We sell crop-care machines through farm dealers. Contractors there want an electric spraying quadcopter for plots that a tractor can't reach, carried in a pickup and worked by one person.

1. Carry 16 kg of liquid and spray at least 4.5 L/min.
2. Fly 12 minutes on a charge, starting with a full tank, spraying it out evenly and landing with a fifth of the charge left.
3. Run on two of the battery packs our dealers stock: 6 cells, 22.2 V, 22 Ah, 91 x 207 x 65 mm, 2.6 kg, with a QS8 plug for 150 A. They must change in the field without tools.
4. Weigh no more than 40 kg at take-off.
5. Stay inside a 2.5 m circle with the rotors turning.
6. Pack down without tools to 750 x 750 mm and 700 mm high, standing on its own feet.
7. Take a level landing at twice its full weight without bending.
8. Work outdoors from 10 to 50 °C in dust and crop chemicals, and stand a hose-down after each day.
9. Follow the ground, sense obstacles ahead and behind, and give the pilot a forward view.
10. Not drip when spraying stops, nor leak from the filler in normal tilting.
11. Let the user clean the filter by hand and change a propeller blade with a hand key.
12. We expect 2,000 a year. It is a mid-priced product: buyers compare prices, but a failure in the season costs us more.
13. The maker is an ordinary drone firm with its own assembly, machining and sheet-metal shop. It has regular suppliers for castings, plastics, rubber, composites, extrusions, printed parts, circuit boards, motors and finishing.

---

**What the weight asks of each rotor**

I budget 20.2 kg for the machine with packs. With 16 kg of liquid that makes 36.2 kg, so each rotor lifts 36.2 x 9.81 / 4 = 89 N.

An 880 mm propeller sweeps 0.61 m², and the ideal hover power is about 685 W. At 60 % overall that becomes 1,150 W, or 26 A at 44.4 V. Four rotors, the pump, the nozzles and the electronics draw about 114 A, or 5,060 W.

If the tank empties evenly, rotor power averages about 70 % of its starting value. Four fifths of the 977 Wh then lasts about 13 minutes.

- A 762 mm propeller needs 15 % more rotor power and gives about 11.3 minutes, which fails.
- A 985 mm one would just fit the 2.5 m circle and save a tenth of the power. Scaled up, though, the folded machine would be about 735 mm square, with almost nothing left for hoses.

I take 880 mm. The rotor axes stand 681 mm from the centre, so neighbours are 963 mm apart and the tips pass with 83 mm between them.

**Packs in series**

In parallel the packs would give 22.2 V and 228 A in the common leads. In series they give 44.4 V and 114 A, within the 150 A plugs. The series link on the power board is the 150 A main fuse. For two seconds I allow 270 A, which is 2.4 times hover power and so about 1.8 times hover thrust: 160 N a rotor. That is the load case for arms and hinges. The main fuse's time curve must show that it stands this at 50 °C.

**Tank between the legs, packs on the tank**

A tank dropped through the middle of the body is quick to swap. But 16 litres at 200 mm height needs about 283 mm square, and its corners reach 200 mm out along the arms. An 80 mm arm socket would then run into the hinge fitting, which starts 251 mm out.

So the tank hangs below a closed body, clamped to the four legs, and its weight goes straight into them. The packs lie side by side in a bay on its top, near the centre, held by straps, and slide out to the rear.

The tank is rotationally moulded HDPE. This suits a hollow shape at 2,000 a year and takes the threaded inserts in the mould. Its shrinkage scatters, so the leg brackets and radar plates have slots.

**Arms that fold sideways**

Folding the arms down looks simpler. But the nozzles reach 304 mm below the arm, and folded down they would point inward into the tank. The arms therefore swing 136° sideways about upright pivots 321 mm out, each lying along one side of the body. With the blades laid back the machine is about 660 x 650 mm.

The joint carries 160 N x 0.36 m = 58 N m in vertical bending. A latch at the side would hold it only level with the arm's axis, and the faces would work open above and below. Instead each hinge half carries half of a coned barrel with a 50 x 4 thread, and a sleeve screws over both. Five turns close it. The thread's lead angle is 1.5°, so steady load doesn't unwind it; vibration might, so it needs a catch or a passed shake test. The moulded joint still needs a strength sum at 50 °C. Once unscrewed, the sleeve slides out along the arm. An acetal clip holds the folded arm, with an estimated release force of 220 N at the clip, still to be tested.

The inner tubes are 6061-T6, 40 x 1.5, because they are cross-bolted and clamped. At the outer bolt the moment is 160 N x 0.553 m = 88 N m. On the drilled section (1,450 mm³) that is 61 MPa, or some 180 at the hole's edge, against a yield of about 275. The outer tubes are carbon fibre: 106 g each, where aluminium of the same size weighs 185 g.

**One moulded body**

Two carbon plates on spacers need no tool, but they leave the electronics open to spray. At 2,000 a year a mould pays. The body is glass-filled nylon with four slides for the arm sockets, which are bored afterwards. Two M4 bolts pass through each socket, arm tube, floor and leg socket, so arm and leg loads meet without loading the cover. A foam gasket seals the canopy.

**Rotor drive**

Hover at about 2,900 rpm (304 rad/s) takes some 990 W at the shaft, or 3.3 N m. A direct-drive outrunner of 110 rpm/V gives 3.5 N m lasting and 8 N m peak, with no gearbox to seal. So a full hover uses nearly the whole lasting rating, and the load falls as the tank empties. The motor's heating at 50 °C is still to be worked out.

Thrust passes from the shaft's circlip into the lower of two 6001 bearings and then into the stator hub. A wave washer preloads the pair.

A blade of about 0.085 kg, centred some 0.2 m out, pulls 1.6 kN in hover and 4.4 kN at 4,880 rpm, the motor's unloaded speed at 44.4 V. Freshly charged packs give 50.4 V, which raises that to 5,540 rpm and 5.7 kN. The propeller castings come near yield at 4.4 kN already, so the speed controllers are set to cap the rotors at 3,900 rpm, where the pull is 2.8 kN and the thrust still 160 N. Each blade turns on a hardened 8 mm dowel held at both ends, by the hub below and a bridge above. The bolt clamps the dowel, not the blade, so it can be fully tightened while the blade still folds. An O-ring under the bridge sets the friction.

**Spraying**

Two spinning discs sit under the rear rotors. At 16,000 rpm the rim of a 64 mm disc runs at 54 m/s. Throwing 2.5 L/min from it takes 0.042 kg/s x 54 m/s x 0.032 m = 0.072 N m, against the motor's 0.08 lasting. Drag and seal friction come on top, so this margin needs measuring.

The 60 W diaphragm pump gives 5 L/min. Its hydraulic work at 3.5 bar is 29 W. Check valves at the discs open at 0.3 bar, about nine times the head from the highest hose loop. The filler cap breathes through a valve that stays shut outward to 25 mbar.

**Landing gear**

Twice full weight on four legs is 178 N each. The legs splay 20°, so 61 N acts across each one. At the socket mouth, 395 mm up, that gives 24 N m and 64 MPa in the 20 x 1.5 tube. The skids are 20 x 2 tube with rubber feet; 178 N at the tip, 216 mm past the leg, gives 83 MPa, against 275.

**Bought parts, leads and hoses**

Bought in are the rotor motors' stators and magnets, the spray motors, speed controllers, flight controller, radars, camera, pump, flow meter, sockets, bearings and carbon tube.

Pod leads run inside the arms and pass the hinge in a loop, with a slit foam plug at each end of the arm. Each pod has a 50 A fuse. Tank cables run up two legs. Clear 8 mm hoses stay outside, so a blockage shows.

**Assembly and service**

1. The body takes its arm tubes, leg sockets and power board.
2. Legs, skids and the finished tank set follow.
3. The hinges go on, then each outer arm, built complete with its pod.
4. Deck, avionics and canopy close the body.
5. Packs and propellers come last.

The tank outlet unscrews by hand and frees the strainer. One M6 bolt at each blade releases the bridge.

**Check against the brief**

1. Payload and flow: the pump is rated for 5 L/min; the flow past hoses and valves is to be measured. The tank is estimated at 16 to 17 litres, to be tested.
2. Endurance: about 13 minutes calculated, 12.2 in 50 °C air, to be tested; a shortfall needs larger propellers. Hovering full throughout would empty the packs in 11.6 minutes.
3. Packs: met, changed by straps and plugs.
4. Take-off mass: met on budget, 36.2 kg against 40, to be weighed.
5. Circle: met, 2.24 m.
6. Folded size: met, about 660 x 650 mm and 611 mm high, without tools.
7. Landing: the leg and skid tubes meet it; the moulded leg sockets and skid tees are to be tested. A landing on two feet at one end is not covered.
8. Heat, chemicals and washing: to be tested. The open hinges have no seal, only the foam plugs; if these leak, the hinges need boots.
9. Sensing: two obstacle radars, one ground radar and a nose camera are fitted. The rear radar looks 11° upward when the machine is level, so its coverage is to be tested; if that falls short, its plate must be bent by 11°.
10. Drips and leaks: to be tested.
11. Service: met, though the tank must be drained before the filter comes out, and the blade bolts need fresh thread lock each time.
12. Volume: the processes suit 2,000 a year. Price: not costed. Season life: not shown; fatigue of arm tubes, hinges and propellers is to be worked out.
13. Making: met by own shop and regular suppliers, if the plastics one also moulds rotationally.

There are some weak spots, all still open:
- Nothing senses a loose lock sleeve, so the pilot must check all four. An arm that folds in flight drops the machine, so each hinge needs a switch that keeps the rotors from starting until its sleeve is screwed on. That need is missed: a sealed switch, its place where the sleeve's end works it and its leads into the body have still to be worked out. As the cone wears, the sleeve seats up to about a turn further in, so the switch can't prove it tight and the pilot must still try each one by hand.
- The pack leads ahead of the board have no fuse. A short there could start a fire, so each pack needs a fuse right behind its leg socket. That need is missed: still to be worked out are a rating that stands 270 A for two seconds and room for a sealed holder in the 155 mm of thick lead between socket and body. The stock packs' own leads stay unfused.
- Unplugging is the only way to isolate the packs. Whether the buyer wants a main switch is still to be asked.
- The dowel seats in the propeller castings come near yield at 4,880 rpm and need an overspeed test. The cap at 3,900 rpm holds the pull to 64 % of what it is there, but hot, thin air then leaves about 143 N a rotor, 1.6 times hover.

The model that follows doesn't have the switches or the pack fuses yet. I won't release it without both.

design.py (build123d, millimetres) builds the pieces and their assembly, and ends with product, the parts list, where each made piece names the folder of its shop programs. Its other words: bodies: what moves as one, the first standing still; joins: how the copies of a body hold; joints: a tree, each at 0 in the pose drawn; stops: copies that meet at the end of a range; order: each copy with the way it comes from, and how far; show: about six seconds of the product at work; slings: cloth or cord fast to two bodies; limbs: a latch, tab or flap that bends as part of its piece; yearly: how many are made in a year; spec: the ratings, loads, sizes and flows of such a product; drives: what moves each axis; tools: tool points with their payload; balances: it walks, flies, swims or balances; harnesses: wires and cables with their ends, holds and runs, cut to length; tolerances: datums, sizes and fits that matter, by piece. Part 1 of 4:

FILE: design.py
"""Folding agricultural spraying quadcopter with a 16 litre tank, standing folded with its nose toward -Y."""
import math
from functools import cache

from build123d import *


# Skeleton
ARM_Z = 500
ROTOR_R = 681
ARM_ANGLES = (225, 315, 45, 135)  # the first and third rotors turn anticlockwise
PIVOT_R, PIVOT_SIDE = 321, 25
FOLD = 136
POD_U = ROTOR_R - PIVOT_R
TUBE_D = 40
TUBE_SEAT_D, TUBE_GRIP_D = 40.25, 39.1
ROOT_FROM, ROOT_TO, ROOT_WALL = 74, 309, 1.5
CARBON_FROM, CARBON_TO, CARBON_WALL = 7, POD_U + 24, 1.5
PROP_POSE = ((90, 89, -92), (85, 94, -90), (91, 91, -92), (89, 91, -92))  # hub, inner blade, outer blade

# Body and canopy, about the middle of the arm plane
BODY_HALF = [(56, -165), (136, -85), (118, 0), (136, 85), (56, 165)]
BODY_END = BODY_HALF[-1][1]
BODY_FACE = sum(BODY_HALF[-1]) / math.sqrt(2)
BODY_CORNER = 7
RIM_Z, CHINE_Z, FLOOR_Z = 28, -25, -42
BODY_WALL, BODY_DRAFT, CHINE = 3, 1.5, 15
SOCKET_R, SOCKET_FROM = 23, 70
WELL_X, WELL_Y, WELL_TOP, WELL_T = 67, 70, 20, 2.6  # the wall that ties the four arm sockets together
ROOT_BOLTS, ROOT_BOLT_Z = (88, 128), 25
CANOPY_SCREWS = [(side * x, y, seat) for x, y, seat in ((70, -132, 46.5), (119, -61, 48.5), (119, 61, 45), (66, 135, 46.5)) for side in (1, -1)]
CANOPY_WALL, SPINE_TOP, SPINE_R = 2.2, 82, 358
GASKET_T, GASKET_GAP, GASKET_STOP_D = 2, 1.2, 6.2
TAIL_WINDOW = [(-9, 8), (9, 8), (15, RIM_Z), (-15, RIM_Z)]
CAMERA_Z, CAMERA_SCREW_X = 4, 22
POSTS = [(x, y) for x in (-22, 22) for y in (-60, 60)]
BOARD_Z, BOARD_T, STANDOFF_L, DECK_T = -31, 2, 55, 2
BOARD_HALF = [(28, -66), (56, -36), (56, -13), (34, -13), (34, 13), (56, 13), (56, 36), (28, 66)]
DECK_Z = BOARD_Z + BOARD_T + STANDOFF_L
DECK_TOP = DECK_Z + DECK_T
GROMMETS = [(51, 0), (-51, 0), (84, 8), (-84, 8)]  # battery leads, then the tank's and the mast's cables
FUSE_X, FUSE_BLADE, TERMINAL_Y = 15, 0.8, 10  # MIDI fuse, ISO 8820-5 SF 30
TERMINALS = {"VBAT": (FUSE_X, TERMINAL_Y), "MID1": (FUSE_X, -TERMINAL_Y), "MID2": (-FUSE_X, -TERMINAL_Y), "GND": (-FUSE_X, TERMINAL_Y)}
TERMINAL_W, TERMINAL_H, TERMINAL_PIN, TERMINAL_HOLE = 10, 10, 1.52, 1.45
TERMINAL_PINS = [(2.54 * (i - 1.5), 2.54 * (j - 1.5)) for i in range(4) for j in range(4)]
GROMMET_HOLE = 24
POD_PLUG_R, OUTLETS = 36, {"PUMP": (-44, 22), "NOZZLE1": (8, 46), "NOZZLE2": (-8, 46), "MODULE": (-44, -22)}
PLUG_L, TIP_PLUG_X, PLUG_HOLE_Y = 8, 6, 8.5

# Landing gear
SKID_X, SKID_Z, SKID_L, SKID_WALL = 267, 15, 554, 2
LEG_D, LEG_WALL, LEG_Y, LEG_SPLAY = 20, 1.5, 66, 20
LEG_SEAT_D = 20.1
LEG_DROP = ARM_Z + FLOOR_Z - SKID_Z
LEG_TOP_X = SKID_X - LEG_DROP * math.tan(math.radians(LEG_SPLAY))
LEG_SPAN = LEG_DROP / math.cos(math.radians(LEG_SPLAY))
LEG_FROM, LEG_L = 8, 450
TEE_STOP = LEG_SPAN - LEG_FROM - LEG_L
TEE_L, TEE_HALF, TEE_BOLT_Z, TEE_FLAT = 46, 18, 32, 12.6
LEG_SOCKET_L, LEG_PLATE_T, LEG_PLATE_SCREW = 76, 3.5, (98, 38)
LEG_CLAMP_X, LEG_CLAMP_Z, LEG_EAR, LEG_EAR_END, LEG_DRAFT = 17, (-38, -56), 4.5, -66, 0.7
BRACKET_L, BRACKET_FACE, BRACKET_PAD, BRACKET_SCREW_Y, BRACKET_EAR, BRACKET_CLAMP_Z = 34, 15.5, 3.5, 19, 5.5, 8
BRACKET_TIP, SLIT, SLIT_WEB = 22, 3, 2
BRACKET_SLOT = (7.5, 4.5)  # takes up the scatter of the tank's shrinkage
TANK_BRACKET_Z, SOCKET_BRACKET_Z = -208, -100
FOOT_D, FOOT_L, FOOT_END = 30, 70, 5

# Tank, about the middle of its widest line
BELT_Z = 200
TANK_SLOPE = math.tan(math.radians(LEG_SPLAY))
TANK_X = SKID_X - (BELT_Z - SKID_Z) * TANK_SLOPE - BRACKET_FACE / math.cos(math.radians(LEG_SPLAY))
TANK_FRONT, TANK_REAR, FRONT_LEAN, REAR_LEAN = -218, 202, 45, 11
TANK_TOP, SUMP_Z, BAY_Z = 123, -74, 98
# Facets of the right half: a point, the bearing, and the lean of each face through it
TANK_FACETS = [((TANK_X, 0, 0), 0, LEG_SPLAY, -60), ((TANK_X, -114, 0), -45, 12, -60), ((TANK_X, 135, 0), 52, 9, -58), ((0, TANK_FRONT, 0), -90, 3, -FRONT_LEAN),
               ((0, TANK_REAR, 0), 90, REAR_LEAN, -59), ((0, -165, TANK_TOP), -90, 62), ((0, -60, SUMP_Z), -90, -75)]
TANK_NOTCHES = [(146, 220, -26, 26, 52, 14), (72, 92, 184, 260, 54, 14), (78, 170, -260, -166, 58, 6)]  # across, along, floor, draft
TANK_WALL, TANK_EDGE, TANK_BLEND = 3, 12, 5
BAY_X, BAY_FRONT = 104, -136
NECK_AT, NECK_LEAN, NECK_D, NECK_H, NECK_PITCH, MOUTH_D = (0, -242, 108), 10, 106, 26, 4, 92
NOSE_R, NOSE_EDGE, NOSE_FLARE, CHIN, CHIN_LEAN = 62, 7, 6, (0, TANK_FRONT, 14), 52
CAP_D, CAP_Z, CAP_H, CAP_WALL = 118, 14, 17, 3
COLLAR_H, TETHER_R, TETHER_W, TETHER_T = 11, 69, 14, 2
INSERT_D, INSERT_L, INSERT_NOSE, INSERT_FLARE = 8, 9, 2.5, 3.5
PLATE_T, PLATE_X, PLATE_FRONT, PLATE_REAR, LATCH_Y = 2, 98, -127, 116, 146
PLATE_SCREWS, TANK_SCREW_HOLE = [(-60, -120), (60, -120)], 5.3
PACK_SIZE, PACK_Y, PAD_T = (91, 207, 65), -4, 2
STRAP_Y, STRAP_W, STRAP_T = (-58, 50), 20, 1.2
RADAR_SIZE, RADAR_SCREW_X, RADAR_PLATE_X, RADAR_PLATE_SCREW_X = (62, 64, 18), 20, 40, 30
RADAR_PLATE_SLOT = (6, 4.5)  # takes up the scatter of the tank's shrinkage
FRONT_FLANGE, FRONT_LEG, FRONT_BEND = 20, 66, FRONT_LEAN
RADAR_SCREW_Y, FRONT_RADAR_Y, REAR_RADAR_Y = -22, -34, -42
OUTLET_AT, OUTLET_HOLE, DRAIN_D, DRAIN_PITCH, DRAIN_L = (0, -28), 26, 38, 3, 16
DRAIN_PILOT, DRAIN_FLANGE, DRAIN_FLANGE_T = 30, 50, 3
TRAY_SCREWS = [(x, y) for x in (-36, 36) for y in (-34, 58)]
PUMP_AT, METER_AT = (0, 46), (-100, 80)
GROUND_RADAR_AT, GROUND_RADAR_D, GROUND_RADAR_EARS = (0, 123), 66, [(-34, 19), (34, 19)]
PUMP_SCREWS = [(x, y) for x in (-18, 18) for y in (-32, 32)]

# Folding joint, about the pivot's station on the arm axis
FITTING_L, FITTING_R, FITTING_FLAT, FITTING_FACE = 70, 23.2, 22.9, 4
HINGE_SCREWS = (-60, -32)
LINER_FROM, LINER_L, LINER_D, LINER_BORE = -66, 40, 36.85, 29.5
LUG_R, LUG_FROM, LUG_TO = 6.5, 14, 27
BUSH_D, BUSH_L, BUSH_SEAT = 8, 8, 7.92  # plain bushes, ISO 2795
THREAD_D, THREAD_PITCH, THREAD_FROM, THREAD_TO, SHELL_END = 50, 4, 10, 30, 60
THREAD_CREST, THREAD_ANGLE, THREAD_PLAY = 0.5, 60, 0.25
NUT_D = THREAD_D + 2 * THREAD_PLAY
CONE_R, SHELL_LIP = (23.3, 21.5), CARBON_FROM - 0.3
PEGS, PEG_D = (22, 46), 5
SLEEVE_FROM, SLEEVE_TO, SLEEVE_PARK, TAKE_UP = 11, 75, 18 * THREAD_PITCH, 4.5
RELIEF_FROM, RELIEF_TO, RELIEF_R = 29, 35, 25.4  # the sleeve's thread runs out here
CLIP_U, CLIP_W, CLAMP_U, CLAMP_W, CLAMP_EAR_Y, CLAMP_EAR_T, CLAMP_BOSS = 67, 12, -77, 12, 28, 4.5, 13
CLIP_EAR = CLAMP_BOSS + 4.5
CLIP_TURN = math.radians(FOLD - 90)
CLIP_REACH = PIVOT_SIDE - (CLAMP_U + CLIP_U * math.sin(CLIP_TURN)) / math.cos(CLIP_TURN)
CLIP_Y = PIVOT_SIDE + CLIP_U * math.cos(CLIP_TURN) + (PIVOT_SIDE - CLIP_REACH) * math.sin(CLIP_TURN)
MAST_R, MAST_D, MAST_FROM, MAST_L = 183, 10, 24, 68
HOSE_D, HOSE_CLIP_U, ROOT_CLIP_R, HOSE_Y, HOSE_CLIP_ROLL = 8, 232, 222, -40, (0, 90, 90)

# Pod, about the crossing of the arm and rotor axes
POD_FROM, POD_TO, POD_R = -49, 38, 22.5
POD_EAR_FROM, POD_EAR_TO, POD_EAR_Y, POD_FOOT_Z = -35, 27, 7, -38
POD_CLAMP_SCREWS, POD_CLAMP_Z = (-27, -4, 19), -28.5
POD_SLOTS, POD_RIVET_HOLES, RIVET_D, RIVET_HOLE = (-28, 17), (-13, 2), 3.2, 3.3
WIRE_SLOT_X, WIRE_SLOT, LEAD_NOTCH_X, LEAD_NOTCH = 29, (24, 13), 31, 7
CASE_FROM, CASE_Y, CASE_Z, CASE_TOP, CASE_WALL, SEAT_Z = -86, 31, 24, 39, 2, 43
CASE_SCREWS = [(x, side * 26.5) for x in (-42, 31, -79) for side in (1, -1)]
FLOOR_T, GUARD_T, POD_FLANGE = 1.5, 1.5, 3
PHASE_X, PHASE_HOLE, PHASE_R, PHASE_WIRE = -39.5, 16, 3.8, 5.4
MOTOR_D, RING_BORE, RING_FROM, RING_TO, MOTOR_TOP = 104, 101, 48, 70, 79
STATOR_D, STATOR_BORE, STATOR_FROM, STATOR_TO = 96, 36, 51, 67
HUB_Z = SEAT_Z + GUARD_T
MOTOR_SCREWS = [(x, y) for x in (-15, 15) for y in (-15, 15)]
SHAFT_D, BEARING_D, BEARING_W, BEARING_Z = 12, 28, 8, (46.5, 59)  # bearing 6001
BEARING_SEAT, SHAFT_SEAT = BEARING_D - 0.01, SHAFT_D - 0.01  # M6 in the hub; g6 on the shaft, which slides through the inner rings
PRELOAD_GAP, WAVE_H, WAVE_T, SPACER_L = 1.2, 1.7, 0.3, 4.3  # about 65 N on the bearings
PROP_SCREWS = [(x, y) for x in (-9, 9) for y in (-12.5, 12.5)]
BLADE_PIVOT, EYE_D, EYE_H, WASHER_T = 35, 27, 8, 1
FLUTE_R, FLUTE_DEPTH, FLUTE_RUN_OUT = 2, 1.3, 3.05
HUB_PLATE_Z, HUB_SEAT_Z = 86, 89
BLADE_Z = HUB_SEAT_Z + WASHER_T + EYE_H / 2
NIP_RING, NIP_CORD, NIP_GROOVE, NIP_GAP = 16, 2, (2.6, 1.4), 0.2  # the O-ring that sets a blade's friction
BRIDGE_Z, BRIDGE_H, BRIDGE_RECESS = BLADE_Z + EYE_H / 2 + WASHER_T + NIP_GAP, 7, 1.5
DOWEL_D, DOWEL_L, DOWEL_SEAT, DOWEL_Z, BLADE_BUSH_D = 8, 14, 8.05, HUB_SEAT_Z - 2, 10
DOWEL_PRESS_SEAT = DOWEL_D - 0.03  # in the hub
DOWEL_POSITION = 0.05  # of the seats, so that both dowels enter the bridge
# Along the blade: station, leading edge, trailing edge, thickness, pitch angle, camber. The solid root is no thicker than 6
BLADE_ROWS = [(2, 13, 13, 5.9, 0, 0), (20, 14, 14, 6, 1, 0), (35, 17, 17, 6, 8, 0), (55, 20, 23, 5.8, 15, 0.5), (85, 24, 32, 4.8, 19, 1.5), (120, 26, 36, 4.6, 17, 2),
              (170, 24, 34, 4.4, 13, 2), (225, 21, 30, 4, 10.5, 1.8), (280, 18, 25, 3.6, 9, 1.5), (330, 16, 21, 3.1, 7.5, 1.2), (375, 13, 15, 2.5, 6.5, 0.8), (405, 8, 7, 1.8, 6, 0.3)]
LAMP_D, LAMP_FLAT, LAMP_SPIGOT, LAMP_L, LAMP_SCREW_X, LAMP_SEAT = 34, 14.8, 8, 14, 34, 5

# Nozzle, in the pod's frame
NOZZLE_X, NOZZLE_BOLT_Z, NOZZLE_BRACKET_L, TONGUE, CHEEK = -4, -63, 34, 6, 9.2
NOZZLE_SCREWS = [(x, y) for x in (-11.5, 11.5) for y in (-12.5, 12.5)]
STALK_ROWS = [(-77, 10, 14), (-110, 11.5, 15.5), (-145, 14, 17.5), (-175, 20, 21.5), (-203, 24.4, 24.4)]  # height, half sizes along and across the arm
SPRAY_MOTOR_D, SPRAY_MOTOR_TOP, SPRAY_MOTOR_FACE, STALK_END, STALK_SCREW_Z = 44, -205, -268, -222, -214
SPRAY_SOCKET_H = 12  # the motor's sealed M12 socket, inside the stalk
SHROUD_D, SHROUD_END, INLET_Z, DISC_D, DISC_Z = 72, -298, -279, 64, -302

CUT, KEEP = Mode.SUBTRACT, Mode.INTERSECT
X, Y, Z = Vector(1, 0, 0), Vector(0, 1, 0), Vector(0, 0, 1)


# Features that the pieces share
def both_sides(half, r=0):
    return [(x, y, r) for x, y in half] + [(-x, y, r) for x, y in half[::-1]]


def oblong(x0, x1, y0, y1, r=0):
    return [(x0, y0, r), (x1, y0, r), (x1, y1, r), (x0, y1, r)]


def inset(points, d):
    """The polygon (x, y, corner radius) with every side moved inward by d."""
    spots = [Vector(*p[:2]) for p in points]
    hand = math.copysign(1, sum(a.cross(b).Z for a, b in zip(spots, spots[1:] + spots[:1])))
    moved = []
    for k, p in enumerate(points):
        a, b = (spots[k] - spots[k - 1]).normalized(), (spots[(k + 1) % len(spots)] - spots[k]).normalized()
        q = spots[k] + Z.cross(a + b) * (hand * d / (1 + a.dot(b)))
        r = p[2] if len(p) > 2 else 0
        moved.append((q.X, q.Y, r and max(r - d * math.copysign(1, hand * a.cross(b).Z), min(r, 1) / 2)))
    return moved


def outline(points, plane=Plane.XY):
    with BuildSketch(plane) as s:
        Polygon(*[p[:2] for p in points], align=None)
        for x, y, r in (p for p in points if len(p) > 2 and p[2]):
            fillet(s.vertices().sort_by_distance((x, y, 0))[0], r)
    return s.sketch


def stack(points, levels, plane=Plane.XY, mode=Mode.ADD):
    """The outline carried through levels of (height, inset)."""
    loft([outline(inset(points, d), plane.offset(z)) for z, d in levels], ruled=True, mode=mode)


def pad(points, z0, z1, draft=0, plane=Plane.XY, mode=Mode.ADD):
    if draft:
        stack(points, [(z0, 0), (z1, abs(z1 - z0) * math.tan(math.radians(draft)))], plane, mode)
    else:
        extrude(outline(points, plane.offset(z0)), z1 - z0, dir=plane.z_dir, mode=mode)


def twin_pad(points, half, draft=0.7, plane=Plane.XY, mode=Mode.ADD):
    """A pad drafted both ways from a parting plane."""
    lean = half * math.tan(math.radians(draft))
    stack(points, [(-half, lean), (0, 0), (half, lean)], plane, mode)


def turned(profile, plane=Plane.XY, mode=Mode.ADD):
    """The profile (radius, height, corner radius) revolved about the plane's normal."""
    revolve(outline(profile, Plane(plane.origin, plane.x_dir, -plane.y_dir)), Axis(plane.origin, plane.z_dir), mode=mode)


def rod(d, at, way, length, draft=0, mode=Mode.ADD):
    foot = (Align.CENTER, Align.CENTER, Align.MIN)
    with Locations(aim(at, way)):
        if draft:
            Cone(d / 2, d / 2 - length * math.tan(math.radians(draft)), length, align=foot, mode=mode)
        else:
            Cylinder(d / 2, length, align=foot, mode=mode)


def aim(at, way):
    return Plane(Vector(at), z_dir=way).location


def hole(at, way, d, depth, tap=False):
    return {"at": Vector(at), "way": Vector(way), "d": d, "depth": depth, "tap": tap}


def blind(at, way, d, depth):
    """A hole that ends in the drill's point."""
    return {**hole(at, way, d, depth), "point": d / 2 / math.tan(math.radians(59))}


def reamed(bore):
    return {**bore, "ream": True}


def drill(holes):
    add([Solid.make_cylinder(h["d"] / 2, h["depth"], Plane(h["at"], z_dir=h["way"])) for h in holes], mode=CUT)
    for h in (h for h in holes if "point" in h):
        add(Solid.make_cone(h["d"] / 2, 0, h["point"], Plane(h["at"] + h["way"] * h["depth"], z_dir=h["way"])), mode=CUT)


def trim(at, way):
    """Takes off all that lies beyond the plane."""
    split(bisect_by=Plane(Vector(at), z_dir=way), keep=Keep.BOTTOM)


def ring(outer, bore, z0, z1):
    with BuildPart() as p:
        with BuildSketch(Plane.XY.offset(z0)):
            Circle(outer / 2)
            Circle(bore / 2, mode=CUT)
        extrude(amount=z1 - z0)
    return p.part


def polar(r, angle):
    return r * math.cos(math.radians(angle)), r * math.sin(math.radians(angle))


# Frames of the links
BODY = Pos(0, 0, ARM_Z)
ROOTS = [BODY * Rot(0, 0, a) for a in ARM_ANGLES]
HINGES = [at * Pos(PIVOT_R, 0, 0) for at in ROOTS]
ARMS = [at * Pos(0, PIVOT_SIDE, 0) * Rot(0, 0, FOLD) * Pos(0, -PIVOT_SIDE, 0) for at in HINGES]
PODS = [at * Pos(POD_U, 0, 0) for at in ARMS]
ROTORS = [at * Rot(0, 0, pose[0]) for at, pose in zip(PODS, PROP_POSE)]
EYES = [at * Rot(0, 0, 180 * k) * Pos(BLADE_PIVOT, 0, 0) for at in ROTORS for k in (0, 1)]
BLADE_TURNS = [turn for pose in PROP_POSE for turn in pose[1:]]
BLADES = [at * Pos(0, 0, BLADE_Z) * Rot(0, 0, turn) for at, turn in zip(EYES, BLADE_TURNS)]
NOZZLES = [at * Pos(NOZZLE_X, 0, 0) for at in PODS[2:]]
LEAN = Rot(0, -LEG_SPLAY, 0)
LEGS = [Rot(0, 0, turn) * Pos(LEG_TOP_X, y, ARM_Z + FLOOR_Z) * LEAN for turn in (0, 180) for y in (LEG_Y, -LEG_Y)]
TEES = [at * Pos(0, 0, -LEG_SPAN) for at in LEGS]
BRACKETS = [at * Pos(0, 0, TANK_BRACKET_Z) for at in LEGS] + [LEGS[1] * Pos(0, 0, SOCKET_BRACKET_Z), LEGS[2] * Pos(0, 0, SOCKET_BRACKET_Z) * Rot(180, 0, 0)]
TANK = Pos(0, 0, BELT_Z)
NECK = Pos(NECK_AT) * Rot(NECK_LEAN, 0, 0)
TRAY = TANK * Pos(0, 0, SUMP_Z - PLATE_T)
NOSE_WALL = Pos(0, -BODY_END, RIM_Z) * Rot(90 + BODY_DRAFT, 0, 0) * Pos(0, CAMERA_Z - RIM_Z, 0)
TAIL_WALL = Rot(0, 0, 180) * Pos(0, -BODY_END, RIM_Z) * Rot(90 + BODY_DRAFT, 0, 0) * Pos(0, -RIM_Z, 0)
TANK_FRONT_WALL = Pos(0, TANK_FRONT, 0) * Rot(90 + FRONT_LEAN, 0, 0) * Pos(0, -20, 0)
TANK_REAR_WALL = Rot(0, 0, 180) * Pos(0, -TANK_REAR, 0) * Rot(90 - REAR_LEAN, 0, 0) * Pos(0, 84, 0)
TANK_SIDES = [Rot(0, 0, 90 * side) * Pos(side * 116, -TANK_X, 0) * Rot(90 - LEG_SPLAY, 0, 0) * Pos(0, 68, 0) for side in (1, -1)]
FRONT_LEG_AT = Pos(0, 8 - FRONT_FLANGE, 2 * PLATE_T) * Rot(-FRONT_BEND, 0, 0) * Pos(0, 0, -2 * PLATE_T)
RADARS = [TANK * TANK_FRONT_WALL * FRONT_LEG_AT * Pos(0, FRONT_RADAR_Y, PLATE_T), TANK * TANK_REAR_WALL * Pos(0, REAR_RADAR_Y, PLATE_T)]
TANK_INSERTS = ([TANK.inverse() * at * aim((-BRACKET_FACE, y, 0), X) for at in BRACKETS[:4] for y in (-BRACKET_SCREW_Y, BRACKET_SCREW_Y)]
                + [Pos(x, y, BAY_Z) for x, y in PLATE_SCREWS]
                + [wall * Pos(x, 0, 0) for wall in (TANK_FRONT_WALL, TANK_REAR_WALL) for x in (-RADAR_PLATE_SCREW_X, RADAR_PLATE_SCREW_X)]
                + [aim((x, y, SUMP_Z), -Z) for x, y in TRAY_SCREWS] + TANK_SIDES + [Pos(0, LATCH_Y, BAY_Z)])
HEAD_RELIEFS = [TANK_REAR_WALL * Pos(x, RADAR_SCREW_Y + REAR_RADAR_Y, 3) for x in (-RADAR_SCREW_X, RADAR_SCREW_X)]


# Body
BODY_PLAN = both_sides(BODY_HALF, BODY_CORNER)
BODY_HOLES = ([hole((*polar(BODY_FACE + 1, a), 0), (*polar(-1, a), 0), TUBE_SEAT_D, BODY_FACE + 2 - SOCKET_FROM) for a in ARM_ANGLES]
              + [hole((*polar(r, a), FLOOR_Z), Z, 4.5, 26) for a in ARM_ANGLES for r in ROOT_BOLTS] + [hole((*polar(r, a), ROOT_BOLT_Z), -Z, 4.5, 8) for a in ARM_ANGLES for r in ROOT_BOLTS]
              + [hole((NOSE_WALL * Pos(x, 0, 1)).position, -Plane(NOSE_WALL).z_dir, d, 7) for x, d in ((-CAMERA_SCREW_X, 3.4), (0, 9), (CAMERA_SCREW_X, 3.4))])


@cache
def hull(wall):
    lean = (RIM_Z - CHINE_Z) * math.tan(math.radians(BODY_DRAFT))
    with BuildPart() as p:
        stack(BODY_PLAN, [(RIM_Z, wall), (CHINE_Z + wall / 3, lean + wall), (FLOOR_Z + wall, CHINE + wall / 2)])
    return p.part


@cache
def arm_tunnel():
    with BuildPart() as p:
        with BuildSketch(Plane.YZ.offset(SOCKET_FROM - 2)):
            with BuildLine():
                Polyline((SOCKET_R, 0), (SOCKET_R + 0.7, FLOOR_Z), (-SOCKET_R - 0.7, FLOOR_Z), (-SOCKET_R, 0))
                ThreePointArc((-SOCKET_R, 0), (0, SOCKET_R), (SOCKET_R, 0))
            make_face()
        extrude(amount=BODY_FACE)
        trim((SOCKET_FROM + 1, 0, 0), (-1, 0, 0.015))
        for x in ROOT_BOLTS:
            rod(10, (x, 0, ROOT_BOLT_Z), -Z, 5, -2)
    return p.part


@cache
def tunnel_coring():
    """Ribbed pockets under an arm socket."""
    with BuildPart() as p:
        for x0, x1 in ((SOCKET_FROM + 3, ROOT_BOLTS[0] - 1), (ROOT_BOLTS[0] + 1, 107), (109, ROOT_BOLTS[1] - 1), (ROOT_BOLTS[1] + 1, 152)):
            pad(oblong(x0, x1, -21.2, 21.2), FLOOR_Z - 1, -6, 0.7)
        rod(2 * SOCKET_R, (SOCKET_FROM, 0, 0), X, 100, mode=CUT)
        for x in ROOT_BOLTS:
            rod(9, (x, 0, FLOOR_Z - 2), Z, 30, -0.7, CUT)
    return p.part


@cache
def body_moulding():
    floor, plan = FLOOR_Z + BODY_WALL, oblong(-WELL_X, WELL_X, -WELL_Y, WELL_Y)
    with BuildPart() as gussets:  # between the sockets' ends and the well
        for a in ARM_ANGLES:
            pad(oblong(SOCKET_FROM + 0.5, SOCKET_FROM + 7.5, -30, 30), FLOOR_Z, 8, 1, Plane.XY.rotated((0, 0, a)))
        pad(plan, FLOOR_Z, WELL_TOP, mode=KEEP)
    with BuildPart() as well:
        pad(inset(plan, -WELL_T / 2), WELL_TOP, FLOOR_Z, -0.55)
        pad(inset(plan, WELL_T / 2), WELL_TOP, FLOOR_Z, 0.55, mode=CUT)
        add(gussets.part)
    with BuildPart() as inner:
        for x, y, _ in CANOPY_SCREWS:
            rod(9.4, (x, y, RIM_Z), -Z, RIM_Z - FLOOR_Z, -0.6)
        for side in (1, -1):  # floor ribs
            pad(oblong(-100, 100, side * 132 - 1.3, side * 132 + 1.3), FLOOR_Z, -20, 1)
            pad(oblong(-66, 66, side * 98 - 1.3, side * 98 + 1.3), FLOOR_Z, -20, 1)
            pad(oblong(-1.3, 1.3, *sorted((side * WELL_Y, side * 170))), FLOOR_Z, -22, 1)
        add(well.part)
        add([Rot(0, 0, a) * arm_tunnel() for a in ARM_ANGLES])
        add(hull(1.5), mode=KEEP)
    with BuildPart() as p:
        add(hull(0))
        add(hull(BODY_WALL), mode=CUT)
        add(inner.part)
        add([Rot(0, 0, a) * tunnel_coring() for a in ARM_ANGLES], mode=CUT)
        add([Solid.make_cone(TUBE_D / 2 + 0.7, TUBE_D / 2 - 0.5, 4.5, Plane((*polar(BODY_FACE + 0.1, a), 0), Z, (*polar(-1, a), 0))) for a in ARM_ANGLES], mode=CUT)  # lead-ins
        with BuildSketch(Plane.XY.offset(floor - 1)):
            with Locations(POSTS):
                Circle(4.5)
        extrude(amount=BOARD_Z - floor + 1, taper=1)
        with BuildSketch(Plane.XY.offset(CHINE_Z - 2)):
            with GridLocations(9, 2 * (BODY_END - 5.6), 9, 2):
                Rectangle(2.4, 5)
        extrude(amount=-8, taper=1)
        add([Solid.make_cone(3.2, 2.6, RIM_Z - 12 - FLOOR_Z, Plane((x, y, FLOOR_Z))) for x, y, _ in CANOPY_SCREWS]
            + [Solid.make_cone(2.2, 1.9, 19, Plane((*polar(r, a), FLOOR_Z))) for a in ARM_ANGLES for r in ROOT_BOLTS], mode=CUT)
        pad(TAIL_WINDOW[:2] + [(15.3, RIM_Z + 1), (-15.3, RIM_Z + 1)], -5, 2, plane=Plane(TAIL_WALL), mode=CUT)
        drill([hole((x, y, RIM_Z), -Z, 4, 9.5) for x, y, _ in CANOPY_SCREWS] + [hole((x, y, BOARD_Z), -Z, 4, 8) for x, y in POSTS]
              + [hole((i * LEG_PLATE_SCREW[0], j * LEG_PLATE_SCREW[1], FLOOR_Z), Z, 4.5, 4) for i in (1, -1) for j in (1, -1)]
              + [hole((x, y, FLOOR_Z), Z, GROMMET_HOLE, 4) for x, y in GROMMETS])
    return p.part


@cache
def make_body():
    with BuildPart() as p:
        add(body_moulding())
        drill(BODY_HOLES)
    return p.part


def arch(section, crown, radius, wall):
    """A cross-section swept over the body from nose to tail along an arc."""
    with BuildPart() as p:
        axis = Axis((0, 0, crown - radius), X)
        reach = math.degrees(math.asin((BODY_END + 25) / radius))
        revolve(outline(inset(section, wall), Plane.XZ).rotate(axis, -reach), axis, 2 * reach)
    return p.part


def wing(inner, outer, radius, wall):
    top = inner + (inner - outer) / 2
    return arch([(173, 0), (173, outer - (inner - outer) / 2), (25, top), (-25, top), (-173, outer - (inner - outer) / 2), (-173, 0)], inner, radius, wall)


@cache
def canopy_form(wall):
    with BuildPart() as cheeks:
        add(wing(72, 50, 420, wall))
        slope = Vector(0, 0.6, 0.8)
        trim(Vector(0, -18, 72) - slope * wall, slope)
    with BuildPart() as shoulders:
        add(wing(64, 49, 800, wall))
        trim((0, -30, 0), -Y)
        for side in (1, -1):
            slope = Vector(side * 0.75, 0.26, 0.6).normalized()
            trim(Vector(side * 116, 4, 50) - slope * wall, slope)
    with BuildPart() as p:
        add(wing(58, 45.5, 800, wall))
        trim((0, -20, 0), -Y)
        add(cheeks.part)
        add(shoulders.part)
        add(arch([(80, 0), (80, SPINE_TOP - 34), (52, SPINE_TOP - 2, 6), (0, SPINE_TOP + 1, 700), (-52, SPINE_TOP - 2, 6), (-80, SPINE_TOP - 34), (-80, 0)], SPINE_TOP, SPINE_R, wall))
        pad(inset(BODY_PLAN, wall), RIM_Z + GASKET_GAP, SPINE_TOP + 4, 3, mode=KEEP)
    return p.part


@cache
def make_canopy():
    with BuildPart() as bosses:
        for x, y, _ in CANOPY_SCREWS:
            rod(9, (x, y, RIM_Z + GASKET_GAP), Z, 30, -0.6)
            rod(GASKET_STOP_D, (x, y, RIM_Z), Z, GASKET_GAP)
        add(Pos(0, 0, -GASKET_GAP) * canopy_form(0), mode=KEEP)
    with BuildPart() as p:
        add(canopy_form(0))
        add(canopy_form(CANOPY_WALL), mode=CUT)
        add(bosses.part)
        for x, y, _ in CANOPY_SCREWS:
            rod(4.2, (x, y, RIM_Z), Z, 30, 0.6, CUT)
        drill([hole((x, y, seat), Z, 6.6, 12) for x, y, seat in CANOPY_SCREWS])
    return p.part


@cache
def make_canopy_gasket():  # closed-cell EPDM foam, soft enough for the thin canopy to squeeze it all round
    with BuildPart() as p:
        pad(BODY_PLAN, 0, GASKET_T)
        pad(inset(BODY_PLAN, 4.5), 0, GASKET_T, mode=CUT)
        rim = outline(inset(BODY_PLAN, 2)).face().outer_wire()
        with BuildSketch():
            for x, y, _ in CANOPY_SCREWS:  # an ear seals round each screw
                SlotCenterPoint((Vector(x, y) + rim.closest_points(Vector(x, y))[0]) / 2, (x, y), 13)
            add(outline(inset(BODY_PLAN, 1)), mode=KEEP)
        extrude(amount=GASKET_T)
        drill([hole((x, y, 0), Z, GASKET_STOP_D + 0.2, GASKET_T) for x, y, _ in CANOPY_SCREWS])
    return p.part


@cache
def make_tail_lens():
    with BuildPart() as p:
        pad(oblong(-19, 19, 4, RIM_Z - 0.05, 2), -BODY_WALL - 1.5, -BODY_WALL)
        pad([(x, y + 0.15) for x, y, _ in inset(TAIL_WINDOW, 0.2)], -BODY_WALL, 1, 2)
        pad(inset(TAIL_WINDOW, 2), -BODY_WALL - 1.5, -1, 2, mode=CUT)
        for z in (13, 17, 21):
            pad(oblong(-7, 7, z - 0.8, z + 0.8), 1, 1.6, 10)
    return p.part


@cache
def make_status_lamp():
    with BuildPart() as p:
        pad(oblong(-16, 16, 5, 26, 3), -BODY_WALL - 10.5, -BODY_WALL - 1.5)
        rod(8, (0, 17, -BODY_WALL - 1.5), Z, 2.5, 20)
    return p.part


@cache
def make_camera():
    with BuildPart() as p:
        pad(oblong(-45, 45, -15, 13, 13), 0, 22, 2)
        stack(oblong(-22, 22, -16, 18, 3), [(0, 0), (19, 0), (24, 2)])
        rod(17, (0, -1, 24), Z, 6, 8)
        rod(10, (0, -1, 29), Z, 1, mode=CUT)
        drill([hole((x, -1, 22), -Z, 16, 3) for x in (-31, 31)] + [hole((x, 0, 0), Z, 3, 7) for x in (-CAMERA_SCREW_X, CAMERA_SCREW_X)])
    return p.part


@cache
def make_camera_lamp():
    with BuildPart() as p:
        turned([(0, 0), (8, 0), (8, 3.5), (6.5, 3.5), (5, 2.5), (2.5, 4), (0, 4)])
    return p.part


@cache
def make_power_board():
    with BuildPart() as p:
        pad(both_sides(BOARD_HALF), 0, BOARD_T)
        drill([hole((x, y, 0), Z, 3.2, BOARD_T) for x, y in POSTS] + [hole((x + u, y + v, 0), Z, TERMINAL_HOLE, BOARD_T) for x, y in TERMINALS.values() for u, v in TERMINAL_PINS])
    return p.part


@cache
def make_power_terminal():
    with BuildPart() as p:
        Box(TERMINAL_W, TERMINAL_W, TERMINAL_H, align=(Align.CENTER, Align.CENTER, Align.MIN))
        for pin in TERMINAL_PINS:
            rod(TERMINAL_PIN, pin, -Z, 3.5)
        rod(5, (0, 0, 1), Z, TERMINAL_H, mode=CUT)
    return p.part


@cache
def make_main_fuse():
    with BuildPart() as p:
        pad(oblong(-20.5, 20.5, -6, 6, 2), 0, FUSE_BLADE)
        pad(oblong(-8, 8, -6, 6), FUSE_BLADE / 2 - 4, FUSE_BLADE / 2 + 4)
        drill([hole((x, 0, 0), Z, 5.6, FUSE_BLADE) for x in (-FUSE_X, FUSE_X)])
    return p.part


@cache
def make_standoff():
    with BuildPart() as p:
        with BuildSketch():
            RegularPolygon(2.75, 6, major_radius=False)
        extrude(amount=STANDOFF_L)
        rod(3, (0, 0, 0), -Z, 7)
        rod(3, (0, 0, STANDOFF_L), -Z, 9, mode=CUT)
    return p.part


DECK_PLAN = both_sides([(42, -116), (55, -100), (55, 100), (48, 116)], 5)
DECK_TIES = [(side * 48, y) for side in (1, -1) for y in (-30, 0, 30)]


@cache
def make_deck():
    with BuildPart() as p:
        pad(DECK_PLAN, 0, DECK_T)
        drill([hole((x, y, 0), Z, 3.4, DECK_T) for x, y in POSTS] + [hole((x, y, 0), Z, 5, DECK_T) for x, y in DECK_TIES])
    return p.part


def cased_unit(width, length, height):
    with BuildPart() as p:
        stack(oblong(-width / 2, width / 2, -length / 2, length / 2, 3), [(0, 0), (height - 1.5, 0), (height, 1.5)])
        pad(oblong(4 - width / 2, width / 2 - 4, 4 - length / 2, length / 2 - 4, 2), height - 0.4, height, mode=CUT)
    return p.part


@cache
def make_flight_controller():
    return cased_unit(48, 73, 23)


@cache
def make_power_module():
    return cased_unit(34, 36, 14)


@cache
def make_can_hub():
    return cased_unit(38, 44, 14)


@cache
def make_radio():
    return cased_unit(56, 36, 15)


@cache
def make_grommet():  # the membrane that the cables pierce is left out
    r = GROMMET_HOLE / 2
    with BuildPart() as p:
        turned([(r - 2.5, -2, 1), (r + 2.5, -2, 1), (r + 2.5, 0), (r, 0), (r, BODY_WALL), (r + 1, BODY_WALL), (r + 1, BODY_WALL + 0.5), (r - 0.5, BODY_WALL + 3), (r - 2.5, BODY_WALL + 3, 1)])
    return p.part


# Landing gear, each piece along its leg with +X outward
LEG_SOCKET_HOLES = [blind((0, 0, -LEG_SOCKET_L), Z, LEG_D, LEG_SOCKET_L - LEG_FROM)] + [hole((LEG_CLAMP_X, -7, z), Y, 3.4, 14) for z in LEG_CLAMP_Z]
LEG_PLATE = Plane(LEAN.inverse())


def leg_plate_holes(hand):
    spots = [polar(r, 45) for r in ROOT_BOLTS] + [LEG_PLATE_SCREW]
    return [hole(LEG_PLATE.from_local_coords((x - LEG_TOP_X, hand * (y - LEG_Y), 0)), -LEG_PLATE.z_dir, 4.5, LEG_PLATE_T + 2) for x, y in spots]


@cache
def leg_socket_moulding(hand):
    plate = [(-52, -12, 5), (-9, -38, 7), (16, -18, 6), (16, 14, 6), (-15, 35, 7), (-52, 3, 5)]
    with BuildPart() as p:
        rod(25, (0, 0, -LEG_SOCKET_L), Z, LEG_SOCKET_L + 12, -LEG_DRAFT)
        pad(oblong(9, 22, -LEG_EAR, LEG_EAR, 1), LEG_EAR_END, 4, -LEG_DRAFT)
        loft([outline(oblong(-34, -9, -1.6, 1.6), Plane.XY.offset(13)), outline(oblong(-12.5, -9, -1, 1), Plane.XY.offset(-44))])
        pad([(x, hand * y, r) for x, y, r in plate], 0, -LEG_PLATE_T, LEG_SPLAY + 2, LEG_PLATE)
        trim((0, 0, 0), LEG_PLATE.z_dir)
        rod(LEG_D - 0.2, (0, 0, -LEG_SOCKET_L), Z, LEG_SOCKET_L + 12, LEG_DRAFT, CUT)
        rod(LEG_D + 1.2, (0, 0, -LEG_SOCKET_L), Z, 2, 30, CUT)
        pad(oblong(-1.6, 1.6, -LEG_SOCKET_L - 1, -22), 24, 5, 1, Plane.YZ, CUT)
        pad(oblong(-1.6, 1.6, -24, 6), 24, 12.6, 1, Plane.YZ, CUT)
    return p.part


@cache
def make_leg_socket_left():
    with BuildPart() as p:
        add(leg_socket_moulding(1))
        drill(LEG_SOCKET_HOLES + leg_plate_holes(1))
    return p.part


@cache
def make_leg_socket_right():
    with BuildPart() as p:
        mirror(make_leg_socket_left(), Plane.XZ)
    return p.part


LEG_HOLES = [hole((LEG_D / 2, 0, TEE_BOLT_Z - LEG_SPAN), -X, 3.4, LEG_D + 2)]
SKID_HOLES = [hole((LEG_D / 2, y, 0), -X, 3.4, LEG_D + 2) for y in (-LEG_Y, LEG_Y)]


def tube(d, wall, plane, start, end, holes):
    with BuildPart() as p:
        with BuildSketch(plane.offset(start)):
            Circle(d / 2)
            Circle(d / 2 - wall, mode=CUT)
        extrude(amount=end - start)
        if holes:
            drill(holes)
    return p.part


@cache
def make_leg():
    return tube(LEG_D, LEG_WALL, Plane.XY, -LEG_FROM - LEG_L, -LEG_FROM, LEG_HOLES)


@cache
def make_skid():
    return tube(LEG_D, SKID_WALL, Plane.XZ, -SKID_L / 2, SKID_L / 2, SKID_HOLES)


TEE_HOLES = [hole((0, -TEE_HALF - 1, 0), Y, LEG_SEAT_D + 0.15, 2 * TEE_HALF + 2), blind((0, 0, TEE_L + 1), -Z, LEG_SEAT_D + 0.15, TEE_L + 1 - TEE_STOP)]
TEE_HOLES += [hole((15, 0, z), -X, 3.4, 30) for z in (0, TEE_BOLT_Z)]


@cache
def tee_moulding():
    with BuildPart() as p:
        band = [(13, TEE_HALF - 5), (14, TEE_HALF - 4), (14, TEE_HALF - 0.5), (9, TEE_HALF), (0, TEE_HALF)]
        turned([(r, -h) for r, h in band[::-1]] + band, Plane.XZ)
        turned([(0, 0), (12.8, 0), (12.8, TEE_L - 5), (13.8, TEE_L - 4), (13.8, TEE_L - 0.5), (9, TEE_L), (0, TEE_L)])
        for side in (1, -1):
            rod(LEG_D - 0.1, (0, side * TEE_HALF, 0), -side * Y, TEE_HALF, 0.6, CUT)
            drill([hole((side * TEE_FLAT, 0, z), side * X, 8, 3) for z in (0, TEE_BOLT_Z)])
        rod(LEG_D - 0.1, (0, 0, TEE_L), -Z, TEE_L - 12, 0.6, CUT)
        rod(LEG_D - 3, (0, 0, 12), -Z, 8, 1, CUT)
    return p.part


@cache
def make_skid_tee():
    with BuildPart() as p:
        add(tee_moulding())
        drill(TEE_HOLES)
    return p.part


@cache
def make_foot():
    r, bore = FOOT_D / 2, LEG_D / 2 - 0.3
    with BuildPart() as p:
        turned([(0, 0), (bore, 0), (bore, FOOT_END - FOOT_L + 1), (bore + 1, FOOT_END - FOOT_L), (r, FOOT_END - FOOT_L, 2), (r, FOOT_END, 5), (0, FOOT_END)])
        for z in (-8, -14):
            turned([(r - 0.6, z), (r + 0.4, z - 1.2), (r + 0.4, z + 1.2)], mode=CUT)
    return p.part


BRACKET_HOLES = ([hole((LEG_CLAMP_X, -BRACKET_EAR, z), Y, 3.4, BRACKET_EAR) for z in (-BRACKET_CLAMP_Z, BRACKET_CLAMP_Z)]
                 + [hole((LEG_CLAMP_X, BRACKET_EAR, z), -Y, 3, BRACKET_EAR + 1, True) for z in (-BRACKET_CLAMP_Z, BRACKET_CLAMP_Z)])


@cache
def leg_bracket_section():
    with BuildSketch() as s:
        Circle(LEG_D / 2 + 3)
        add(outline(oblong(-BRACKET_FACE, BRACKET_PAD - BRACKET_FACE, -25, 25, 1)))
        add(outline(oblong(-BRACKET_FACE + 1, 0, -8, 8)))
        add(outline(oblong(0, BRACKET_TIP, -BRACKET_EAR, BRACKET_EAR, 1.5)))
        Circle(LEG_D / 2, mode=CUT)
        add(outline(oblong(0, BRACKET_TIP - SLIT_WEB, -SLIT / 2, SLIT / 2, 0.5)), mode=CUT)
    return s.sketch


@cache
def make_leg_bracket():
    with BuildPart() as p:
        extrude(leg_bracket_section(), BRACKET_L / 2, both=True)
        pad(oblong(0, BRACKET_TIP, -SLIT / 2, SLIT / 2), -BRACKET_L, BRACKET_L, mode=CUT)
        with BuildSketch(Plane.YZ.offset(-BRACKET_FACE)):
            with GridLocations(2 * BRACKET_SCREW_Y, 0, 2, 1):
                SlotOverall(*BRACKET_SLOT)
        extrude(amount=BRACKET_PAD, mode=CUT)
        drill(BRACKET_HOLES)
    return p.part


SOCKET_X = -BRACKET_FACE - 12
SOCKET_PLAN = oblong(SOCKET_X - 7, SOCKET_X + 7, -13.5, 13.5, 2.5)


@cache
def make_socket_housing():
    with BuildPart() as p:
        pad(oblong(SOCKET_X - 9, -BRACKET_FACE, -16, 16, 2), -24, 24, plane=Plane.XZ)
        pad(SOCKET_PLAN, 6, 24, plane=Plane.XZ, mode=CUT)
        drill([hole((-BRACKET_FACE, y, 0), -X, 4, 5.5) for y in (-BRACKET_SCREW_Y, BRACKET_SCREW_Y)])
    return p.part


@cache
def make_battery_socket():  # QS8
    with BuildPart() as p:
        pad(SOCKET_PLAN, 6, 26, plane=Plane.XZ)
        pad(oblong(SOCKET_X - 6.1, SOCKET_X + 6.1, -12.6, 12.6, 1.5), 12, 26, plane=Plane.XZ, mode=CUT)
        for z in (-6.3, 6.3):
            rod(8, (SOCKET_X, -12, z), -Y, 12)
    return p.part


# Tank
def rounded(core, radius):
    with BuildPart() as p:
        add(core)
        offset(amount=radius, kind=Kind.ARC)
    return p.part


def creases(part):
    """The edges at which two faces meet at an angle."""
    normals = {}
    for face in part.faces():
        for edge in face.edges():
            normals.setdefault(edge, []).append(face.normal_at(edge @ 0.5))
    return [edge for edge, sides in normals.items() if sides[0].dot(sides[-1]) < 0.999]


def scoop(points, floor, draft, wall, radius=4):
    """A round-edged hollow in the tank's skin, open at the top."""
    with BuildPart() as core:
        pad(inset(points, radius), floor + radius, TANK_TOP + 10, -draft)
    return rounded(core.part, radius + wall)


@cache
def tank_nose(wall):
    top, low = -NOSE_EDGE, -120
    half = [(NOSE_R - NOSE_EDGE, top), (NOSE_R - NOSE_EDGE + (top - low) * math.tan(math.radians(NOSE_FLARE)), low)]
    with BuildPart() as core:
        revolve(outline([(0, top), *half, (0, low)], Plane(NECK * Plane.XZ.location)), -Axis(NECK), 180)
        pad(both_sides(half), 0, -78, plane=Plane(NECK * Plane.XZ.location))
        facet(CHIN, -90, -CHIN_LEAN, NOSE_EDGE)
        trim((0, 0, NOSE_EDGE), -Z)
    return rounded(core.part, NOSE_EDGE - wall)


def facing(bearing, lean):
    across, up = polar(1, lean)
    return Vector(*polar(across, bearing), up)


def facet(at, bearing, lean, under):
    """Trims a core to a plane that lies so far under the skin."""
    trim(Vector(at) - facing(bearing, lean) * under, facing(bearing, lean))


@cache
def tank_hull(wall):
    with BuildPart() as core:
        pad(oblong(-250, 250, -250, 250), SUMP_Z + TANK_EDGE, TANK_TOP - TANK_EDGE)
        for (x, y, z), bearing, *leans in TANK_FACETS:
            for lean in leans:
                facet((x, y, z), bearing, lean, TANK_EDGE)
                if x:
                    facet((-x, y, z), 180 - bearing, lean, TANK_EDGE)
    return rounded(core.part, TANK_EDGE - wall)

@cache
def tank_form(wall):
    """The tank's skin, or with a wall the room inside it."""
    r, flare, neck_r = INSERT_D / 2 + wall, INSERT_FLARE - wall / 2, NECK_D / 2 - wall
    with BuildPart() as dimple:
        turned([(0, 0.2 - wall), (r + flare + 0.2, 0.2 - wall), (r, -flare - wall), (r, -INSERT_L - wall, INSERT_NOSE + wall), (0, -INSERT_L - wall)])
    with BuildPart() as p:
        add(tank_hull(wall))
        add(tank_nose(wall))
        fillet(creases(p.part), TANK_BLEND + wall)
        add(scoop(oblong(-BAY_X, BAY_X, BAY_FRONT, 260), BAY_Z, 12, wall), mode=CUT)
        fillet(creases(p.part), TANK_BLEND + 2 - wall)
        for x0, x1, y0, y1, floor, draft in TANK_NOTCHES:
            add([scoop(oblong(*sorted((side * x0, side * x1)), y0, y1), floor, draft, wall) for side in (1, -1)], mode=CUT)
            fillet(creases(p.part), TANK_BLEND - wall)
        add([scoop(oblong(-100, 100, y - 19, y + 19), BAY_Z - 2.5, 3, wall, 12) for y in STRAP_Y], mode=CUT)
        turned([(0, -8), *([(neck_r + 4.8, -8), (neck_r + 4.8, -wall), (neck_r, -wall, wall)] if wall else [(neck_r, -8)]), (neck_r, NECK_H - wall), (0, NECK_H - wall)], Plane(NECK))
        add([at * dimple.part for at in TANK_INSERTS + HEAD_RELIEFS], mode=CUT)
    return p.part


TANK_HOLES = [hole((NECK * Pos(0, 0, NECK_H)).position, -Plane(NECK).z_dir, MOUTH_D, 36), hole((*OUTLET_AT, SUMP_Z), Z, DRAIN_PILOT, 14)]


@cache
def make_tank():
    with BuildPart() as p:
        add(tank_form(0))
        add(tank_form(TANK_WALL), mode=CUT)
        drill(TANK_HOLES)
    return p.part


@cache
def make_tank_insert():
    with BuildPart() as p:
        turned([(0, 0), (INSERT_D / 2 + INSERT_FLARE, 0), (INSERT_D / 2, -INSERT_FLARE), (INSERT_D / 2, -INSERT_L, INSERT_NOSE), (0, -INSERT_L)])
        rod(4, (0, 0, 0), -Z, INSERT_L - 1, mode=CUT)
    return p.part


CAP_TOP = CAP_Z + CAP_H
SEAL_T, VENT_R, CAP_BORE = 3, 6.2, NECK_D + 1.3
VENT_SEAT, VENT_VALVE_D, VENT_VALVE_L, VENT_VALVE_GRIP = CAP_TOP + 5, 9.6, 10, 5


@cache
def make_filler_cap():
    r, roof = CAP_D / 2 - 2.6, CAP_TOP - CAP_WALL
    with BuildPart() as p:
        turned([(VENT_R, roof), (CAP_BORE / 2, roof), (CAP_BORE / 2 + 0.24, CAP_Z + 1), (CAP_BORE / 2 + 0.8, CAP_Z), (r, CAP_Z), (r - 0.4, CAP_TOP + 1, 2), (49, CAP_TOP + 1), (48, CAP_TOP), (VENT_R, CAP_TOP)])
        for k in range(12):
            pad([(r - 1.6, -9), (r + 1.7, -5, 2), (r + 1.7, 5, 2), (r - 1.6, 9)], CAP_Z, CAP_TOP - 2, 1, Plane.XY.rotated((0, 0, 30 * k + 15)))
        for angle in (90, 210, 330):
            pad(oblong(13.5, 50, -4, 4), CAP_TOP - 0.5, CAP_TOP + 1, 20, Plane.XY.rotated((0, 0, angle)))
    return p.part


@cache
def make_cap_seal():  # closed-cell EPDM foam, squeezed by a third
    return ring(CAP_BORE + 1.2, NECK_D - 12, 0, SEAL_T)


@cache
def make_cap_vent():
    roof = CAP_TOP - CAP_WALL
    with BuildPart() as p:
        turned([(4.8, roof - 3), (VENT_R - 0.5, roof - 3), (VENT_R + 0.3, roof - 0.4), (VENT_R + 0.3, roof - 0.1), (VENT_R, roof), (VENT_R, CAP_TOP), (7.5, CAP_TOP), (7.6, CAP_TOP + 3.8),
                (12.5, CAP_TOP + 3.8), (12.4, CAP_TOP + 7.5, 1.5), (1.3, CAP_TOP + 7.5), (1.3, VENT_SEAT), (4.6, VENT_SEAT)])
    return p.part


@cache
def make_vent_valve():  # lets the tank breathe, and keeps the liquid in when the nose dips; its lips are drawn shut
    r, grip, tip = VENT_VALVE_D / 2, -VENT_VALVE_GRIP, -VENT_VALVE_L
    with BuildPart() as p:
        turned([(0, tip), (1, tip), (3.3, grip), (r, grip), (r, -0.5), (r - 0.5, 0), (2.5, 0), (2.5, grip), (0, tip + 0.8)])
    return p.part


@cache
def make_cap_tether():
    """The strap stands off the cap in a bow, so that it is still slack when the cap clears the neck."""
    low, out, t, half, r = CAP_TOP + 1.5, TETHER_R, TETHER_T, TETHER_W / 2, CAP_D / 2 - 2.5
    with BuildPart() as p:
        turned([(NECK_D / 2 - 1.1, 0), (r, 0), (r, t), (r - 0.3, COLLAR_H, 1), (NECK_D / 2 - 0.8, COLLAR_H), (NECK_D / 2 - 1.1, t)])
        for x0, x1, rib in ((-half, 1.5 - half, 0.8), (1.5 - half, half - 1.5, 0), (half - 1.5, half, 0.8)):
            pad([(-10, low), (-out, low, 9), (-out - 1, t, 2), (1 - r, t), (1 - r, 0), (-out - 1 - t - rib, 0, 1), (-out - t - rib, low + t + rib, 9 + t + rib), (-10, low + t + rib)], x0, x1, plane=Plane.YZ)
        for side in (1, -1):
            pad(oblong(*sorted((side * (half + 1.5), side * (half + 4.5))), -out - 4, 2 - r, 1), 0, COLLAR_H - 2, 2)
        add(ring(25, 15.8, low, low + t))
    return p.part


@cache
def battery_plate_outline():
    with BuildSketch() as s:
        half = [(PLATE_X - 12, PLATE_FRONT, 3), (PLATE_X, PLATE_FRONT + 8, 3), (PLATE_X, PLATE_REAR, 8), (42, PLATE_REAR, 6), (18, 172, 10)]
        add(outline(half + [(-x, y, r) for x, y, r in half[::-1]]))
        for side in (1, -1):
            with Locations([(side * 38, y) for y in range(-72, 73, 16)]):
                SlotOverall(50, 5, rotation=side * 32, mode=CUT)
            with Locations([(side * (PACK_SIZE[0] + 1.2), y) for y in STRAP_Y] + [(side * x, y) for x in (72, 82) for y in (*STRAP_Y, PACK_Y)]):
                SlotOverall(STRAP_W + 7, 3.5, rotation=90, mode=CUT)
        with Locations([(0, y) for y in (-62, 0, 62)]):
            SlotOverall(30, 4, rotation=90, mode=CUT)
        with Locations(PLATE_SCREWS):
            Circle(TANK_SCREW_HOLE / 2, mode=CUT)
        with Locations((0, LATCH_Y)):
            SlotOverall(7, 4.5, rotation=90, mode=CUT)
        with Locations((0, LATCH_Y + 14)):
            Circle(8, mode=CUT)
    return s.sketch


@cache
def make_battery_plate():
    with BuildPart() as p:
        extrude(battery_plate_outline(), PLATE_T)
    return p.part


PIN_PROFILE = [(0, 20), (4, 20), (5, 19), (5, 0), (2, 0), (2, -7.5), (1.5, -8), (0, -8)]


@cache
def make_plate_pin():
    with BuildPart() as p:
        turned(PIN_PROFILE)
    return p.part


@cache
def make_pack_pad():
    with BuildPart() as p:
        pad(oblong(-30, 30, -10, 10, 2), 0, PAD_T)
    return p.part


@cache
def make_battery_pack():
    with BuildPart() as p:
        Box(*PACK_SIZE, align=(Align.CENTER, Align.CENTER, Align.MIN))
        fillet(p.edges(), 4)
    return p.part


@cache
def make_pack_strap():
    loop = oblong(-PACK_SIZE[0] - 0.5, PACK_SIZE[0] + 0.5, 0, PLATE_T + PAD_T + PACK_SIZE[2])
    loop = [(x, z, 4 if z else 0.5) for x, z, _ in loop]
    with BuildPart() as p:
        pad(inset(loop, -STRAP_T), -STRAP_W / 2, STRAP_W / 2, plane=Plane.XZ)
        pad(oblong(-8, 8, -13, 13, 2), loop[2][1], loop[2][1] + 4)
        pad(loop, -STRAP_W, STRAP_W, plane=Plane.XZ, mode=CUT)
    return p.part


@cache
def make_radar():
    w, h, t = RADAR_SIZE
    with BuildPart() as p:
        stack(oblong(-w / 2, w / 2, -h / 2, h / 2, 4), [(0, 0), (t - 1, 0), (t, 1)])
        pad(oblong(3 - w / 2, w / 2 - 3, 3 - h / 2, h / 2 - 3, 3), t - 2, t, mode=CUT)
        drill([hole((x, RADAR_SCREW_Y, 0), Z, 3, 8) for x in (-RADAR_SCREW_X, RADAR_SCREW_X)])
    return p.part


@cache
def make_radar_window():
    w, h, t = RADAR_SIZE
    with BuildPart() as p:
        pad(oblong(3 - w / 2, w / 2 - 3, 3 - h / 2, h / 2 - 3, 3), t - 2, t + 0.5)
    return p.part


def radar_plate_slots():
    with BuildSketch() as s:
        with GridLocations(2 * RADAR_PLATE_SCREW_X, 0, 2, 1):
            SlotOverall(*RADAR_PLATE_SLOT)
    return s.sketch


@cache
def make_front_radar_bracket():
    with BuildPart() as p:
        pad([(-RADAR_PLATE_X, 8 - FRONT_FLANGE), (RADAR_PLATE_X, 8 - FRONT_FLANGE), (RADAR_PLATE_X, 8, 4), (-RADAR_PLATE_X, 8, 4)], 0, PLATE_T)
        revolve(outline(oblong(-RADAR_PLATE_X, RADAR_PLATE_X, 0, PLATE_T), Plane.XZ.offset(FRONT_FLANGE - 8)), Axis((0, 8 - FRONT_FLANGE, 2 * PLATE_T), -X), FRONT_BEND)
        pad(FRONT_LEG_PLAN, 0, PLATE_T, plane=Plane(FRONT_LEG_AT))
        extrude(radar_plate_slots(), PLATE_T, mode=CUT)
        drill([hole((FRONT_LEG_AT * Pos(x, RADAR_SCREW_Y + FRONT_RADAR_Y, 0)).position, Plane(FRONT_LEG_AT).z_dir, 3.4, PLATE_T) for x in (-RADAR_SCREW_X, RADAR_SCREW_X)])
    return p.part


FRONT_LEG_PLAN = both_sides([(28, -FRONT_LEG), (28, -24), (RADAR_PLATE_X, -20), (RADAR_PLATE_X, 0)])


@cache
def make_rear_radar_plate():
    with BuildPart() as p:
        pad(both_sides([(28, -72), (28, -54), (RADAR_PLATE_X, -54), (RADAR_PLATE_X, 8)], 3), 0, PLATE_T)
        extrude(radar_plate_slots(), PLATE_T, mode=CUT)
        drill([hole((x, RADAR_SCREW_Y + REAR_RADAR_Y, 0), Z, 3.4, PLATE_T) for x in (-RADAR_SCREW_X, RADAR_SCREW_X)])
    return p.part


UNIT_SCREWS = ([(PUMP_AT[0] + x, PUMP_AT[1] + y) for x, y in PUMP_SCREWS] + [(METER_AT[0], METER_AT[1] + y) for y in (-18, 18)]
               + [(GROUND_RADAR_AT[0] + x, GROUND_RADAR_AT[1] + y) for x, y in GROUND_RADAR_EARS])
UNIT_FOOT = 4


@cache
def make_pump_tray():
    with BuildPart() as p:
        pad([(-46, -62, 6), (46, -62, 6), (46, 70), (39, 147, 4), (-39, 147, 4), (-43, 106, 6), (-110, 106, 6), (-110, 54, 6), (-46, 24, 6)], 0, PLATE_T)
        drill([hole((x, y, 0), Z, TANK_SCREW_HOLE, PLATE_T) for x, y in TRAY_SCREWS] + [hole((x, y, 0), Z, 3, PLATE_T) for x, y in UNIT_SCREWS])
        drill([hole((*at, 0), Z, d, PLATE_T) for at, d in ((OUTLET_AT, DRAIN_FLANGE + 4), (PUMP_AT, 52), (GROUND_RADAR_AT, 32), ((-64, 78), 34))])
    return p.part


PUMP_AXIS_Z = -30
